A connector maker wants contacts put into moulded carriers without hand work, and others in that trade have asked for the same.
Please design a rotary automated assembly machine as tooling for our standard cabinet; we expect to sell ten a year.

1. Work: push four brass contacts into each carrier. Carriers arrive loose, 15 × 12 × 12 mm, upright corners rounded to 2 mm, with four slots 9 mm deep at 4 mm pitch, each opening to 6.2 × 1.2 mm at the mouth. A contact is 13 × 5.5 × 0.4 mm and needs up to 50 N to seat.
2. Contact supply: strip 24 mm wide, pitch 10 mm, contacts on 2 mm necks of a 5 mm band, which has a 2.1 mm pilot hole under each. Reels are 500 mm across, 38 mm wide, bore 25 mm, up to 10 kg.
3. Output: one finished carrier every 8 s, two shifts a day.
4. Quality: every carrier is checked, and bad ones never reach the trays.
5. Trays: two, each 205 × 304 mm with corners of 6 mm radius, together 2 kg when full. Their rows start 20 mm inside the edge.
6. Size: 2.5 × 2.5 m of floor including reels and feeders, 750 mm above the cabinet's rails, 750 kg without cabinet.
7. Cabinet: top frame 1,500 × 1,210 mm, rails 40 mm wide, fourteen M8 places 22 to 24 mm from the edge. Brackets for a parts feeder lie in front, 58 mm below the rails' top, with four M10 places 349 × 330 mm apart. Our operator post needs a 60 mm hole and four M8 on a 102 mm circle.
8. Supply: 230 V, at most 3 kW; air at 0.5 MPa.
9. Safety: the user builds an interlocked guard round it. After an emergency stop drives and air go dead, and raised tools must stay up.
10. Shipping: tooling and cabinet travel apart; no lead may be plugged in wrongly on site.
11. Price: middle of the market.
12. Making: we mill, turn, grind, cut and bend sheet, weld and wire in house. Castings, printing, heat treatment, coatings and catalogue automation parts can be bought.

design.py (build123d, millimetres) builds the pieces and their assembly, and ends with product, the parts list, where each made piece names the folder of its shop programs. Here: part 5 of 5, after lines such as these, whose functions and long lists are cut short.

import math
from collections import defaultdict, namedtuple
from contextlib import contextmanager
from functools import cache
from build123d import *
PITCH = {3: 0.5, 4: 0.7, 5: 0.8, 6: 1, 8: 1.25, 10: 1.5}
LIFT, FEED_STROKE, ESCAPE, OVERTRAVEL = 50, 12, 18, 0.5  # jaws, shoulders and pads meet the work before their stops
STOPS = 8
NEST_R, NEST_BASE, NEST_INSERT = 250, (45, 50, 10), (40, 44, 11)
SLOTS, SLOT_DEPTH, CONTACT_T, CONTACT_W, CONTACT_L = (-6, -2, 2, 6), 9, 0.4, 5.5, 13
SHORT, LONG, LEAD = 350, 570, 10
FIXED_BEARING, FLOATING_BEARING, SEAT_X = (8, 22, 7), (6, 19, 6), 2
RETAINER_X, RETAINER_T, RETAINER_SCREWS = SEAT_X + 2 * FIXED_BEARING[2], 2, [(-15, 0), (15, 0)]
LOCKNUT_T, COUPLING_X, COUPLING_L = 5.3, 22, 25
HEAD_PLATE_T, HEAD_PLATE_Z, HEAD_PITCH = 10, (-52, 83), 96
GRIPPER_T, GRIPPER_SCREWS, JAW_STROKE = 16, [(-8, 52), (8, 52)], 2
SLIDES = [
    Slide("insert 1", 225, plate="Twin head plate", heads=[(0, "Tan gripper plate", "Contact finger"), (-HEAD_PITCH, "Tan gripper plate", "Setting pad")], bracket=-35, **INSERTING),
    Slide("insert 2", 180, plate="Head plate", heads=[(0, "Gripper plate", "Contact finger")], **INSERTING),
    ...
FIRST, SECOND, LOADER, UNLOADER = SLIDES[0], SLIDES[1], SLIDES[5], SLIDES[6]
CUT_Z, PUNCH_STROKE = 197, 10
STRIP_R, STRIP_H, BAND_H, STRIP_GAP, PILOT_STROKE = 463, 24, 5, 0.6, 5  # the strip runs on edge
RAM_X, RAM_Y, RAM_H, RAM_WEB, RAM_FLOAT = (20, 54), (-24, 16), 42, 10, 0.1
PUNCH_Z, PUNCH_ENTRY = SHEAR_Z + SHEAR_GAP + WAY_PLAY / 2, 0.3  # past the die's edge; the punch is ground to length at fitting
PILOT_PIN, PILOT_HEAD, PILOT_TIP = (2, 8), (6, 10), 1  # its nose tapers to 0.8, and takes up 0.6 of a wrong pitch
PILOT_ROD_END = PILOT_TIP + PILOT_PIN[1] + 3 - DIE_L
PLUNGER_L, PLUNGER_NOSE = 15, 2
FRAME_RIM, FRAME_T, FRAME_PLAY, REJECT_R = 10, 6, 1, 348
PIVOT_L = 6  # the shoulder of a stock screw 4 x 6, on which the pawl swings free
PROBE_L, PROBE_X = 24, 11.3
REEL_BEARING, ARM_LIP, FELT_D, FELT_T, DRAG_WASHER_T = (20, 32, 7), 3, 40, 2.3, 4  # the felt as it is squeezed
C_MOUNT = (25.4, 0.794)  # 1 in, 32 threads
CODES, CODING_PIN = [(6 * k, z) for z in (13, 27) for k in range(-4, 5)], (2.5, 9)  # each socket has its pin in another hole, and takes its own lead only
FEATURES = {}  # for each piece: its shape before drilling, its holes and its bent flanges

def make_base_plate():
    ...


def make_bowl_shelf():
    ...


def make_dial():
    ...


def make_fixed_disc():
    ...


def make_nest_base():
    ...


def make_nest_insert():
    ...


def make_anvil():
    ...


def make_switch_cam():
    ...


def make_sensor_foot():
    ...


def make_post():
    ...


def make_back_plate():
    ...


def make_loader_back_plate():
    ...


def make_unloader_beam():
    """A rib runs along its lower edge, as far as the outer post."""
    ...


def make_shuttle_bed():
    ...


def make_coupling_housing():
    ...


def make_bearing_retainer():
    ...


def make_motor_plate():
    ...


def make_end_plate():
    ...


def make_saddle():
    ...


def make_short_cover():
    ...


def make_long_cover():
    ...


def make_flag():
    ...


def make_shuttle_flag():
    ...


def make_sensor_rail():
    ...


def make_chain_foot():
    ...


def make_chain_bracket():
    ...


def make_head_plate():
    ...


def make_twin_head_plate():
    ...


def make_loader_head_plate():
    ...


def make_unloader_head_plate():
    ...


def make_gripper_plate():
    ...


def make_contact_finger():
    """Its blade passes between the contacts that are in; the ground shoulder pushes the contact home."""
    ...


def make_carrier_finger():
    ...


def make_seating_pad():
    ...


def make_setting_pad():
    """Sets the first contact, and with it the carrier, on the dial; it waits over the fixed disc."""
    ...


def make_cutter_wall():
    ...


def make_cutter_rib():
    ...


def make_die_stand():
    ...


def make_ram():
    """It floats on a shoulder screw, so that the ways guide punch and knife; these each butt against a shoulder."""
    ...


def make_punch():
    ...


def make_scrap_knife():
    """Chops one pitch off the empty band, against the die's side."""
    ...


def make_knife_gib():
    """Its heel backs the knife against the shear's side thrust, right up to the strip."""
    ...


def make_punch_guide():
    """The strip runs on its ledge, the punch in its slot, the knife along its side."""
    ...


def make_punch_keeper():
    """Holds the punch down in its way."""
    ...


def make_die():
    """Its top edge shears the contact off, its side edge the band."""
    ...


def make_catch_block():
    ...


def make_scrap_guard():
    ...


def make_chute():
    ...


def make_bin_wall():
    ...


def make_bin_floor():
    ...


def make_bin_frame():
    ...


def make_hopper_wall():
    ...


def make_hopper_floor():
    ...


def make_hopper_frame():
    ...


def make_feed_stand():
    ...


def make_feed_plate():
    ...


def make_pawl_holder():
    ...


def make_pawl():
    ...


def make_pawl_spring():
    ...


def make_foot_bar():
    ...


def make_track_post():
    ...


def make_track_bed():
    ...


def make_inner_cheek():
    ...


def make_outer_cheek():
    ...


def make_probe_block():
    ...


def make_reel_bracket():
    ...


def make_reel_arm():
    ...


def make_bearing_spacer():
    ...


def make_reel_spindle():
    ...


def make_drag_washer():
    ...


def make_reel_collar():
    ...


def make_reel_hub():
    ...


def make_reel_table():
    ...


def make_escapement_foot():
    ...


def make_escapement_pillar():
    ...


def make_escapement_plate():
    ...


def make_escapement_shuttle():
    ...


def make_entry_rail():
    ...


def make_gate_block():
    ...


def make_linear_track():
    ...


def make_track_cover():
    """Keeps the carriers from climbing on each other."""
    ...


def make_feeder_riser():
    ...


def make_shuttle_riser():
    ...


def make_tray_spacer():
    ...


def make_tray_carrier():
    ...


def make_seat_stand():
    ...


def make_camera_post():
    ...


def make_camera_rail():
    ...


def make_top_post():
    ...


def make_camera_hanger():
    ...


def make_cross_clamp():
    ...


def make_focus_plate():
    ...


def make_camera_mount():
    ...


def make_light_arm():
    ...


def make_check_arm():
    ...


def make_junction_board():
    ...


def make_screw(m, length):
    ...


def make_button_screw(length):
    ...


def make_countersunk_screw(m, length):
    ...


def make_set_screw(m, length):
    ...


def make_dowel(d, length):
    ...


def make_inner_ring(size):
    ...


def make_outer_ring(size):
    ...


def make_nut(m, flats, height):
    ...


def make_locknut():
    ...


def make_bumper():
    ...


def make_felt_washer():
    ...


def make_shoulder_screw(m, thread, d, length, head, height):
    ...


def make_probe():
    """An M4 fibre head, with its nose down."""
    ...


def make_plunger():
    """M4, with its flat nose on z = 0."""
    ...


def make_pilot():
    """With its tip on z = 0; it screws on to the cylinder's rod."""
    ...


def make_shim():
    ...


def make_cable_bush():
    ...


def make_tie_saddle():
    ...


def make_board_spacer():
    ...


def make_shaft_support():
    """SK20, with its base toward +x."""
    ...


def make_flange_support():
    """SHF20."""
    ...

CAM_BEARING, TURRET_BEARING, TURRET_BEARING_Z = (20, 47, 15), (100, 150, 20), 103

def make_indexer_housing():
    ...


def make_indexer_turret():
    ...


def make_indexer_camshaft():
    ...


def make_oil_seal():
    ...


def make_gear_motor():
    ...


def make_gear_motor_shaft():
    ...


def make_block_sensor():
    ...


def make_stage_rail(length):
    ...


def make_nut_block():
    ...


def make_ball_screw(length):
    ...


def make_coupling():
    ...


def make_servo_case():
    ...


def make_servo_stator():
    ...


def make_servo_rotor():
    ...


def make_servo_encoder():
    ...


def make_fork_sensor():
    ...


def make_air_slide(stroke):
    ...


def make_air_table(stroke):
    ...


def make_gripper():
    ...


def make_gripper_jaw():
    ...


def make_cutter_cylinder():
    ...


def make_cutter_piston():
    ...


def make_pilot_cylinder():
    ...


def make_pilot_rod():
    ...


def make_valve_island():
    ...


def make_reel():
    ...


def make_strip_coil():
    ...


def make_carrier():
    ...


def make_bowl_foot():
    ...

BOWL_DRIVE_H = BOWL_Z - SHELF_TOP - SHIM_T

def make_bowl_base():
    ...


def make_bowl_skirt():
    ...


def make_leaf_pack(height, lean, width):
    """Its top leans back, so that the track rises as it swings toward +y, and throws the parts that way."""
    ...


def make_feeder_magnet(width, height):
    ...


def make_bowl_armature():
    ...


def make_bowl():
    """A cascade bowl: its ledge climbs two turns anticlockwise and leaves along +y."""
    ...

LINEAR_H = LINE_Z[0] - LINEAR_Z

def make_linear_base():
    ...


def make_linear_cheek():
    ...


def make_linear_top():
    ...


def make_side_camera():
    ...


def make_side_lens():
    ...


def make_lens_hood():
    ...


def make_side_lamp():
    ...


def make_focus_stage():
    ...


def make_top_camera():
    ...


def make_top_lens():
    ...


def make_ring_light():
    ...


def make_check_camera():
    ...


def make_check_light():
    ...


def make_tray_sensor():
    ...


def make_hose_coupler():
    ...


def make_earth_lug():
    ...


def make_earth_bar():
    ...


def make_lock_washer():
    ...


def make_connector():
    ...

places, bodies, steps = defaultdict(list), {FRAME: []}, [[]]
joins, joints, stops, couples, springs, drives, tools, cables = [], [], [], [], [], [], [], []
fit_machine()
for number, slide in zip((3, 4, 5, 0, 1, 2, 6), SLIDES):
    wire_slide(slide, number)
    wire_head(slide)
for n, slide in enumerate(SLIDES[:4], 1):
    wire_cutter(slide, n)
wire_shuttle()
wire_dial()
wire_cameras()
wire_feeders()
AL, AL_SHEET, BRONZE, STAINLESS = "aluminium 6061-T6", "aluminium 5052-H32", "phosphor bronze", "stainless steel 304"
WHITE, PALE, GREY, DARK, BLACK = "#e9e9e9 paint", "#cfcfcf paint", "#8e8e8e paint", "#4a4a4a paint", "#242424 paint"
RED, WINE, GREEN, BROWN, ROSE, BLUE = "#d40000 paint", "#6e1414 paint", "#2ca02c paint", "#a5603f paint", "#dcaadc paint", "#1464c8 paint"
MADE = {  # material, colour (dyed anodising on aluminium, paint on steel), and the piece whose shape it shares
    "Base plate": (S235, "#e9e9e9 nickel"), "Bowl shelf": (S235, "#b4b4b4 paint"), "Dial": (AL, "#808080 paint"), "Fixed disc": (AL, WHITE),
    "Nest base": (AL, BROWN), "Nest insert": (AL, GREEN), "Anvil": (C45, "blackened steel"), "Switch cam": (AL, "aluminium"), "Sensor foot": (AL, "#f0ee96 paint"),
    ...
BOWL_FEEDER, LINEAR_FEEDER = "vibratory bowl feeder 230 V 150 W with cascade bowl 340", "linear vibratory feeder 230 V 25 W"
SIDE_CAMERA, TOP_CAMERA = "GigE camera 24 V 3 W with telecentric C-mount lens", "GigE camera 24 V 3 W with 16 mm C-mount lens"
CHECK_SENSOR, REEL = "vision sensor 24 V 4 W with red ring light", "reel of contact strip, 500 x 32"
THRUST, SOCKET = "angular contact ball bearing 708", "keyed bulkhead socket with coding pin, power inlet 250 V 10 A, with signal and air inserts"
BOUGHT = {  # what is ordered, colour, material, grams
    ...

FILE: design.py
    "Linear feeder base": (LINEAR_FEEDER, "#b0b0b0 paint", "steel", 3600), "Linear feeder top": (LINEAR_FEEDER, PALE, "aluminium", 700), "Linear feeder magnet": (LINEAR_FEEDER, "copper", "steel", 500),
    "Linear feeder spring pack": (LINEAR_FEEDER, "blackened steel", "spring steel", 150), "Linear feeder cheek": (LINEAR_FEEDER, GREY, "steel", 300),
    "Side camera": (SIDE_CAMERA, WINE, "aluminium", 150), "Side lens": (SIDE_CAMERA, "#b0b0b0 paint", "aluminium", 220), "Lens hood": (SIDE_CAMERA, DARK, "aluminium", 60),
    "Side lamp": ("LED panel light 24 V 2 W", "#8c1414 paint", "aluminium", 60), "Focus stage": ("dovetail stage 40 x 50 with lock", DARK, "aluminium", 150),
    "Top camera": (TOP_CAMERA, WINE, "aluminium", 70), "Top lens": (TOP_CAMERA, DARK, "aluminium", 70), "Ring light": ("LED ring light 24 V 3 W, 66 across", BLACK, "aluminium", 70),
    "Check camera": (CHECK_SENSOR, "#8c96af paint", "aluminium", 220), "Check light": (CHECK_SENSOR, "#aa1414 paint", "aluminium", 30),
    "Tray sensor": ("flat photo sensor 24 V", "#c8323c plastic", "PBT", 5), "Board spacer": ("hexagon spacer M3 x 10, male and female", "brass", "brass", 2),
    "Hose coupler": ("multi-tube coupler, 8 x 2 mm air and 14 poles, keyed", "#3c3c3c plastic", "PBT", 25),
    "Earth lug": ("earth ring terminal M4", "brass", "brass", 1), "Lock washer": ("toothed lock washer DIN 6798 A, M4", "zinc steel", "spring steel", 0.3),
    "Earth bar": ("earth terminal bar, three screw ways 6 mm2", "brass", "brass", 38),
    "Base connector": (SOCKET, DARK, "aluminium", 180), "Coding pin": (SOCKET, "#d40000 plastic", "PBT", 0.1),
    "Cable bush": ("flanged grommet bush 40 x 24, bore 37", "#dcdcdc plastic", "PA6", 6), "Tie saddle": ("cable tie saddle 12 x 34, for M4", "#a6a6a6 plastic", "PA6", 3),
    "Shim": ("laminated shim washer 20 x 6.6 x 2, leaves of 0.05", "stainless steel", "stainless steel", 4),
}
PROPS = ("Carrier", "Strip coil")
THREADS = {  # male, diameter, pitch, from, to
    "Pawl pivot": (True, 3, 0.5, (0, 0, 0), (0, 0, -5)), "Board spacer": (True, 3, 0.5, (0, 0, 0), (0, 0, -5)),
    "Ram screw": (True, 6, 1, (0, 0, 0), (0, 0, -11)), "Fibre head": (True, 4, 0.7, (0, 0, 0), (0, 0, 1 - PROBE_L)),
    "Spring plunger": (True, 4, 0.7, (0, 0, PLUNGER_NOSE + PLUNGER_L), (0, 0, PLUNGER_NOSE)),
    "Pilot": (False, 4, 0.7, (0, 0, PILOT_PIN[1] + PILOT_HEAD[1]), (0, 0, PILOT_PIN[1] + 3)), "Pilot rod": (True, 4, 0.7, (PILOT_ROD_END + 10, 0, 0), (PILOT_ROD_END, 0, 0)),
    **dict.fromkeys(("Short ball screw", "Long ball screw"), (True, 8, 0.75, (RETAINER_X - 2, 0, 0), (COUPLING_X, 0, 0))),
    "Locknut": (False, 8, 0.75, (0, 0, 0), (0, 0, LOCKNUT_T)),
    "Side camera": (False, *C_MOUNT, (0, 0, 0), (0, 6, 0)), "Side lens": (True, *C_MOUNT, (0, 0, 0), (0, 0, -4)),
    "Top camera": (False, *C_MOUNT, (0, 0, 0), (0, 0, 6)), "Top lens": (True, *C_MOUNT, (0, 0, 0), (0, 0, 4)),
}
STANDARDS = {"Screw": "ISO4762", "Button screw": "ISO7380", "Countersunk screw": "ISO10642", "Set screw": "ISO4026", "Dowel": "ISO2338"}
shapes = {}


def copies(name, shape):
    shapes[name] = shape
    return [place * shape for place in places[name]]


def threads(name):
    listed = [{"male": False, "d": h["d"], "pitch": PITCH[h["d"]], "from": h["at"], "to": tuple(Vector(h["at"]) - Vector(h["out"]) * h["depth"])} for h in FEATURES[shapes[name]].holes if h["kind"] == "tap"]
    if name in THREADS:
        listed.append(dict(zip(("male", "d", "pitch", "from", "to"), THREADS[name])))
    return {"threads": listed} if listed else {}


def entry(name):
    if name in MADE:
        material, finish, *same = MADE[name]
        finish = finish.replace("paint", "anodised") if material in (AL, AL_SHEET) else finish
        return {"folder": (same or [name])[0].lower().replace(" ", "_"), "material": material, "finish": finish}
    if name in BOUGHT:
        return {**dict(zip(("bought", "finish", "material", "grams"), BOUGHT[name])), **threads(name), **({"prop": True} if name in PROPS else {})}
    kind, size = name.rsplit(" ", 1)
    return {"bought": f"{STANDARDS[kind]} {size}", "finish": "blackened steel"}


# One cycle: fetch, cut, grip, insert and unload while the dial rests, then index. The reject head, which works on marked nests only, runs too.
INSERTERS, CARRYING = [slide.name for slide in SLIDES[:4]], ["load", "unload", "unload b", "reject"]
FETCH = STRIP_R + STRIP_GAP / 2 + PUNCH_ENTRY + CONTACT_T / 2 - NEST_R  # where the punch leaves the contact


def each(names, suffix, value):
    return {name + suffix: value for name in names}


def numbered(word, value):
    return {f"{word} {n}": value for n in range(1, 5)}


PICKERS, PLACERS = INSERTERS + CARRYING, INSERTERS + ["load", "unload"]
SHOW = [
    {"move": {**each(INSERTERS, "", FETCH), **numbered("feed", FEED_STROKE), **numbered("reel", 3), "load": 2 * HEAD_PITCH, "escapement": ESCAPE, "shuttle": 110}, "seconds": 0.9},
    {"move": {**each(PICKERS, " lift", LIFT), **numbered("pilot", PILOT_STROKE)}, "seconds": 0.4},
    {"move": {**numbered("punch", PUNCH_STROKE), **numbered("feed", 0)}, "seconds": 0.4},
    {"move": {**each(INSERTERS, " jaw", JAW_STROKE), **each(CARRYING, " jaw", JAW_STROKE - OVERTRAVEL)}, "seconds": 0.1},
    {"move": each(PICKERS, " lift", 0), "seconds": 0.4},
    {"move": {**dict(zip(INSERTERS, SLOTS)), **numbered("pilot", 0), **numbered("punch", 0), "load": HEAD_PITCH, "unload": HEAD_PITCH, "reject": REJECT_R - NEST_R, "escapement": 0}, "seconds": 0.7},
    {"move": {**each(PLACERS, " lift", LIFT), **each(INSERTERS, " lift", LIFT - OVERTRAVEL)}, "seconds": 0.4},
    {"move": each(PLACERS + ["reject"], " jaw", 0), "seconds": 0.1},
    {"move": each(PLACERS, " lift", 0), "seconds": 0.4},
    {"move": {**each(INSERTERS, "", 0), FIRST.name: HEAD_PITCH, "load": 0, "reject": 0, "unload": 340, "shuttle": 335}, "seconds": 0.8},
    {"move": {**each(["load b", "insert 1 b"], " lift", LIFT - OVERTRAVEL), "unload b lift": LIFT}, "seconds": 0.4},
    {"move": {"unload b jaw": 0}, "seconds": 0.1},
    {"move": each(["load b", "insert 1 b", "unload b"], " lift", 0), "seconds": 0.4},
    {"move": {"dial": 360 / STOPS, FIRST.name: 0, "unload": 0, "shuttle": 0}, "seconds": 1.1},
]

if __name__ == "__main__":
    assembly = Compound(children=[
        *copies("Base plate", make_base_plate()),  # Base plate
        *copies("Cable bush", make_cable_bush()),  # Cable bush
        *copies("Base connector", make_connector()),  # Base connector
        *copies("Coding pin", make_dowel(*CODING_PIN)),  # Coding pin
        *copies("Valve island", make_valve_island()),  # Valve island
        *copies("Earth lug", make_earth_lug()),  # Earth lug
        *copies("Lock washer", make_lock_washer()),  # Lock washer
        *copies("Earth bar", make_earth_bar()),  # Earth bar
        *copies("Board spacer", make_board_spacer()),  # Board spacer
        *copies("Junction board", make_junction_board()),  # Junction board
        *copies("Anvil", make_anvil()),  # Anvil
        *copies("Indexer housing", make_indexer_housing()),  # Indexer housing
        *copies("Indexer turret", make_indexer_turret()),  # Indexer turret
        *copies("Indexer camshaft", make_indexer_camshaft()),  # Indexer camshaft
        *copies("Turret bearing outer ring", make_outer_ring(TURRET_BEARING)),  # Turret bearing outer ring
        *copies("Turret bearing inner ring", make_inner_ring(TURRET_BEARING)),  # Turret bearing inner ring
        *copies("Cam bearing cup", make_outer_ring(CAM_BEARING)),  # Cam bearing cup
        *copies("Cam bearing cone", make_inner_ring(CAM_BEARING)),  # Cam bearing cone
        *copies("Oil seal", make_oil_seal()),  # Oil seal
        *copies("Gear motor", make_gear_motor()),  # Gear motor
        *copies("Gear motor shaft", make_gear_motor_shaft()),  # Gear motor shaft
        *copies("Switch cam", make_switch_cam()),  # Switch cam

        *copies("Proximity switch", make_block_sensor()),  # Proximity switch
        *copies("Seat stand", make_seat_stand()),  # Seat stand
        *copies("Nest insert", make_nest_insert()),  # Nest insert
        *copies("Side lamp", make_side_lamp()),  # Side lamp
        *copies("Dial", make_dial()),  # Dial
        *copies("Fixed disc", make_fixed_disc()),  # Fixed disc
        *copies("Nest base", make_nest_base()),  # Nest base
        *copies("Carrier", make_carrier()),  # Carrier
        *copies("Sensor foot", make_sensor_foot()),  # Sensor foot
        *copies("Nest sensor", make_block_sensor()),  # Nest sensor
        *copies("Flange support", make_flange_support()),  # Flange support
        *copies("Bin frame", make_bin_frame()),  # Bin frame
        *copies("Hopper frame", make_hopper_frame()),  # Hopper frame
        *copies("Cutter wall", make_cutter_wall()),  # Cutter wall
        *copies("Tie saddle", make_tie_saddle()),  # Tie saddle
        *copies("Die stand", make_die_stand()),  # Die stand
        *copies("Cutter rib", make_cutter_rib()),  # Cutter rib
        *copies("Cutter cylinder", make_cutter_cylinder()),  # Cutter cylinder
        *copies("Cutter piston", make_cutter_piston()),  # Cutter piston
        *copies("Ram", make_ram()),  # Ram
        *copies("Ram screw", make_shoulder_screw(6, 11, 8, RAM_WEB, 13, 5.5)),  # Ram screw
        *copies("Punch guide", make_punch_guide()),  # Punch guide
        *copies("Die", make_die()),  # Die
        *copies("Punch", make_punch()),  # Punch
        *copies("Punch keeper", make_punch_keeper()),  # Punch keeper
        *copies("Scrap knife", make_scrap_knife()),  # Scrap knife
        *copies("Knife gib", make_knife_gib()),  # Knife gib
        *copies("Catch block", make_catch_block()),  # Catch block
        *copies("Spring plunger", make_plunger()),  # Spring plunger
        *copies("Pilot cylinder", make_pilot_cylinder()),  # Pilot cylinder
        *copies("Pilot rod", make_pilot_rod()),  # Pilot rod
        *copies("Pilot", make_pilot()),  # Pilot
        *copies("Post", make_post()),  # Post
        *copies("Camera post", make_camera_post()),  # Camera post
        *copies("Camera rail", make_camera_rail()),  # Camera rail
        *copies("Shaft support", make_shaft_support()),  # Shaft support
        *copies("Side camera", make_side_camera()),  # Side camera
        *copies("Side lens", make_side_lens()),  # Side lens
        *copies("Lens hood", make_lens_hood()),  # Lens hood
        *copies("Bin floor", make_bin_floor()),  # Bin floor
        *copies("Bin wall", make_bin_wall()),  # Bin wall
        *copies("Hopper floor", make_hopper_floor()),  # Hopper floor
        *copies("Hopper wall", make_hopper_wall()),  # Hopper wall
        *copies("Foot bar", make_foot_bar()),  # Foot bar
        *copies("Track post", make_track_post()),  # Track post
        *copies("Chute", make_chute()),  # Chute
        *copies("Scrap guard", make_scrap_guard()),  # Scrap guard
        *copies("Feed stand", make_feed_stand()),  # Feed stand
        *copies("Feed cylinder", make_air_slide(FEED_STROKE)),  # Feed cylinder
        *copies("Feed table", make_air_table(FEED_STROKE)),  # Feed table
        *copies("Feed plate", make_feed_plate()),  # Feed plate
        *copies("Pawl holder", make_pawl_holder()),  # Pawl holder
        *copies("Pawl spring", make_pawl_spring()),  # Pawl spring
        *copies("Pawl", make_pawl()),  # Pawl
        *copies("Pawl pivot", make_shoulder_screw(3, 5, 4, PIVOT_L, 7, 2.8)),  # Pawl pivot
        *copies("Shuttle riser", make_shuttle_riser()),  # Shuttle riser
        *copies("Shuttle bed", make_shuttle_bed()),  # Shuttle bed
        *copies("Long rail", make_stage_rail(LONG)),  # Long rail
        *copies("Long nut block", make_nut_block()),  # Long nut block
        *copies("Long ball screw", make_ball_screw(LONG)),  # Long ball screw
        *copies("Dark coupling housing", make_coupling_housing()),  # Dark coupling housing
        *copies("Thrust bearing outer ring", make_outer_ring(FIXED_BEARING)),  # Thrust bearing outer ring
        *copies("Thrust bearing inner ring", make_inner_ring(FIXED_BEARING)),  # Thrust bearing inner ring
        *copies("Bearing retainer", make_bearing_retainer()),  # Bearing retainer
        *copies("Locknut", make_locknut()),  # Locknut
        *copies("Coupling", make_coupling()),  # Coupling
        *copies("Dark motor plate", make_motor_plate()),  # Dark motor plate
        *copies("Servo case", make_servo_case()),  # Servo case
        *copies("Servo stator", make_servo_stator()),  # Servo stator
        *copies("Servo encoder", make_servo_encoder()),  # Servo encoder
        *copies("Servo rotor", make_servo_rotor()),  # Servo rotor
        *copies("End bearing outer ring", make_outer_ring(FLOATING_BEARING)),  # End bearing outer ring
        *copies("End bearing inner ring", make_inner_ring(FLOATING_BEARING)),  # End bearing inner ring
        *copies("End plate", make_end_plate()),  # End plate
        *copies("Bumper", make_bumper()),  # Bumper
        *copies("Saddle", make_saddle()),  # Saddle
        *copies("Long cover", make_long_cover()),  # Long cover
        *copies("Sensor rail", make_sensor_rail()),  # Sensor rail
        *copies("Fork sensor", make_fork_sensor()),  # Fork sensor
        *copies("Flag", make_flag()),  # Flag
        *copies("Shuttle flag", make_shuttle_flag()),  # Shuttle flag
        *copies("Tray spacer", make_tray_spacer()),  # Tray spacer
        *copies("Tray carrier", make_tray_carrier()),  # Tray carrier
        *copies("Tray sensor", make_tray_sensor()),  # Tray sensor
        *copies("Reel bracket", make_reel_bracket()),  # Reel bracket
        *copies("Reel arm", make_reel_arm()),  # Reel arm
        *copies("Reel bearing outer ring", make_outer_ring(REEL_BEARING)),  # Reel bearing outer ring
        *copies("Reel bearing inner ring", make_inner_ring(REEL_BEARING)),  # Reel bearing inner ring
        *copies("Bearing spacer", make_bearing_spacer()),  # Bearing spacer
        *copies("Reel spindle", make_reel_spindle()),  # Reel spindle
        *copies("Felt washer", make_felt_washer()),  # Felt washer
        *copies("Drag washer", make_drag_washer()),  # Drag washer
        *copies("Track bed", make_track_bed()),  # Track bed
        *copies("Inner cheek", make_inner_cheek()),  # Inner cheek
        *copies("Outer cheek", make_outer_cheek()),  # Outer cheek
        *copies("Probe block", make_probe_block()),  # Probe block
        *copies("Probe nut", make_nut(4, 7, 2)),  # Probe nut
        *copies("Fibre head", make_probe()),  # Fibre head
        *copies("Reel hub", make_reel_hub()),  # Reel hub
        *copies("Reel table", make_reel_table()),  # Reel table
        *copies("Reel", make_reel()),  # Reel
        *copies("Strip coil", make_strip_coil()),  # Strip coil
        *copies("Reel collar", make_reel_collar()),  # Reel collar
        *copies("Escapement foot", make_escapement_foot()),  # Escapement foot
        *copies("Escapement pillar", make_escapement_pillar()),  # Escapement pillar
        *copies("Escapement plate", make_escapement_plate()),  # Escapement plate
        *copies("Escapement cylinder", make_air_slide(ESCAPE)),  # Escapement cylinder
        *copies("Escapement table", make_air_table(ESCAPE)),  # Escapement table
        *copies("Escapement shuttle", make_escapement_shuttle()),  # Escapement shuttle
        *copies("Entry rail", make_entry_rail()),  # Entry rail
        *copies("Gate block", make_gate_block()),  # Gate block
        *copies("Bowl shelf", make_bowl_shelf()),  # Bowl shelf
        *copies("Shim", make_shim()),  # Shim
        *copies("Bowl foot", make_bowl_foot()),  # Bowl foot
        *copies("Bowl base", make_bowl_base()),  # Bowl base
        *copies("Bowl skirt", make_bowl_skirt()),  # Bowl skirt
        *copies("Bowl spring pack", make_leaf_pack(BOWL_DRIVE_H - 70, 30, 40)),  # Bowl spring pack
        *copies("Bowl magnet", make_feeder_magnet(80, BOWL_DRIVE_H - 71)),  # Bowl magnet
        *copies("Bowl armature", make_bowl_armature()),  # Bowl armature
        *copies("Bowl", make_bowl()),  # Bowl
        *copies("Feeder riser", make_feeder_riser()),  # Feeder riser
        *copies("Linear feeder base", make_linear_base()),  # Linear feeder base
        *copies("Linear feeder top", make_linear_top()),  # Linear feeder top
        *copies("Linear feeder magnet", make_feeder_magnet(44, LINEAR_H - 77)),  # Linear feeder magnet
        *copies("Linear feeder spring pack", make_leaf_pack(LINEAR_H - 76, 22, 40)),  # Linear feeder spring pack
        *copies("Linear feeder cheek", make_linear_cheek()),  # Linear feeder cheek
        *copies("Linear track", make_linear_track()),  # Linear track
        *copies("Track cover", make_track_cover()),  # Track cover
        *copies("Check arm", make_check_arm()),  # Check arm
        *copies("Check camera", make_check_camera()),  # Check camera
        *copies("Check light", make_check_light()),  # Check light
        *copies("Unloader beam", make_unloader_beam()),  # Unloader beam
        *copies("Chain foot", make_chain_foot()),  # Chain foot
        *copies("Unloader head plate", make_unloader_head_plate()),  # Unloader head plate
        *copies("Chain bracket", make_chain_bracket()),  # Chain bracket
        *copies("Hose coupler", make_hose_coupler()),  # Hose coupler
        *copies("Lift cylinder", make_air_slide(LIFT)),  # Lift cylinder
        *copies("Lift table", make_air_table(LIFT)),  # Lift table
        *copies("Lilac gripper plate", make_gripper_plate()),  # Lilac gripper plate
        *copies("Gripper", make_gripper()),  # Gripper
        *copies("Gripper jaw", make_gripper_jaw()),  # Gripper jaw
        *copies("Carrier finger", make_carrier_finger()),  # Carrier finger
        *copies("Back plate", make_back_plate()),  # Back plate
        *copies("Short rail", make_stage_rail(SHORT)),  # Short rail
        *copies("Short nut block", make_nut_block()),  # Short nut block
        *copies("Short ball screw", make_ball_screw(SHORT)),  # Short ball screw
        *copies("Coupling housing", make_coupling_housing()),  # Coupling housing
        *copies("Motor plate", make_motor_plate()),  # Motor plate
        *copies("Short cover", make_short_cover()),  # Short cover
        *copies("Head plate", make_head_plate()),  # Head plate
        *copies("White gripper plate", make_gripper_plate()),  # White gripper plate
        *copies("Blue gripper", make_gripper()),  # Blue gripper
        *copies("Gripper plate", make_gripper_plate()),  # Gripper plate
        *copies("Contact finger", make_contact_finger()),  # Contact finger
        *copies("Twin head plate", make_twin_head_plate()),  # Twin head plate
        *copies("Tan gripper plate", make_gripper_plate()),  # Tan gripper plate
        *copies("Setting pad", make_setting_pad()),  # Setting pad
        *copies("Loader back plate", make_loader_back_plate()),  # Loader back plate
        *copies("Loader head plate", make_loader_head_plate()),  # Loader head plate
        *copies("Cyan gripper plate", make_gripper_plate()),  # Cyan gripper plate
        *copies("Seating pad", make_seating_pad()),  # Seating pad
        *copies("Top post", make_top_post()),  # Top post
        *copies("Camera hanger", make_camera_hanger()),  # Camera hanger
        *copies("Light arm", make_light_arm()),  # Light arm
        *copies("Ring light", make_ring_light()),  # Ring light
        *copies("Focus plate", make_focus_plate()),  # Focus plate
        *copies("Focus stage", make_focus_stage()),  # Focus stage
        *copies("Green shaft support", make_shaft_support()),  # Green shaft support
        *copies("Camera mount", make_camera_mount()),  # Camera mount
        *copies("Top camera", make_top_camera()),  # Top camera
        *copies("Top lens", make_top_lens()),  # Top lens
        *copies("Cross clamp", make_cross_clamp()),  # Cross clamp
        *copies("Button screw M3x8", make_button_screw(8)),  # Button screw M3x8
        *copies("Countersunk screw M6x20", make_countersunk_screw(6, 20)),  # Countersunk screw M6x20
        *copies("Dowel 3x10", make_dowel(3, 10)),  # Dowel 3x10
        *copies("Dowel 4x12", make_dowel(4, 12)),  # Dowel 4x12
        *copies("Dowel 4x16", make_dowel(4, 16)),  # Dowel 4x16
        *copies("Dowel 4x24", make_dowel(4, 24)),  # Dowel 4x24
        *copies("Dowel 6x20", make_dowel(6, 20)),  # Dowel 6x20
        *copies("Screw M3x6", make_screw(3, 6)),  # Screw M3x6
        *copies("Screw M3x8", make_screw(3, 8)),  # Screw M3x8
        *copies("Screw M3x10", make_screw(3, 10)),  # Screw M3x10
        *copies("Screw M3x12", make_screw(3, 12)),  # Screw M3x12
        *copies("Screw M3x16", make_screw(3, 16)),  # Screw M3x16
        *copies("Screw M3x20", make_screw(3, 20)),  # Screw M3x20
        *copies("Screw M3x40", make_screw(3, 40)),  # Screw M3x40
        *copies("Screw M4x8", make_screw(4, 8)),  # Screw M4x8
        *copies("Screw M4x10", make_screw(4, 10)),  # Screw M4x10
        *copies("Screw M4x12", make_screw(4, 12)),  # Screw M4x12
        *copies("Screw M4x16", make_screw(4, 16)),  # Screw M4x16
        *copies("Screw M4x20", make_screw(4, 20)),  # Screw M4x20
        *copies("Screw M4x25", make_screw(4, 25)),  # Screw M4x25
        *copies("Screw M4x35", make_screw(4, 35)),  # Screw M4x35
        *copies("Screw M4x40", make_screw(4, 40)),  # Screw M4x40
        *copies("Screw M5x12", make_screw(5, 12)),  # Screw M5x12
        *copies("Screw M5x16", make_screw(5, 16)),  # Screw M5x16
        *copies("Screw M5x20", make_screw(5, 20)),  # Screw M5x20
        *copies("Screw M5x65", make_screw(5, 65)),  # Screw M5x65
        *copies("Screw M6x16", make_screw(6, 16)),  # Screw M6x16
        *copies("Screw M6x20", make_screw(6, 20)),  # Screw M6x20
        *copies("Screw M6x25", make_screw(6, 25)),  # Screw M6x25
        *copies("Screw M6x30", make_screw(6, 30)),  # Screw M6x30
        *copies("Screw M6x35", make_screw(6, 35)),  # Screw M6x35
        *copies("Screw M6x50", make_screw(6, 50)),  # Screw M6x50
        *copies("Screw M6x70", make_screw(6, 70)),  # Screw M6x70
        *copies("Screw M6x80", make_screw(6, 80)),  # Screw M6x80
        *copies("Screw M8x20", make_screw(8, 20)),  # Screw M8x20
        *copies("Screw M8x25", make_screw(8, 25)),  # Screw M8x25
        *copies("Screw M8x30", make_screw(8, 30)),  # Screw M8x30
        *copies("Screw M8x40", make_screw(8, 40)),  # Screw M8x40
        *copies("Screw M10x65", make_screw(10, 65)),  # Screw M10x65
        *copies("Set screw M5x12", make_set_screw(5, 12)),  # Set screw M5x12
        *copies("Set screw M6x12", make_set_screw(6, 12)),  # Set screw M6x12
    ])

    product = {
        "name": "Rotary contact assembly machine",
        "yearly": 10,
        "pieces": {name: entry(name) for name in shapes},
        "bodies": bodies,
        "joins": joins,
        "joints": joints,
        "stops": stops,
        "couples": couples,
        "springs": springs,
        "drives": drives,
        "tools": tools,
        "cables": cables,
        "order": steps[0],
        "show": SHOW,
        "stands": False,
        "mounted": ["Base plate-1", "Bowl shelf-1"],
        "spec": {"grams": 640000, "volts": 230, "watts": 3000},  # the mass is an estimate, without the cabinet
    }
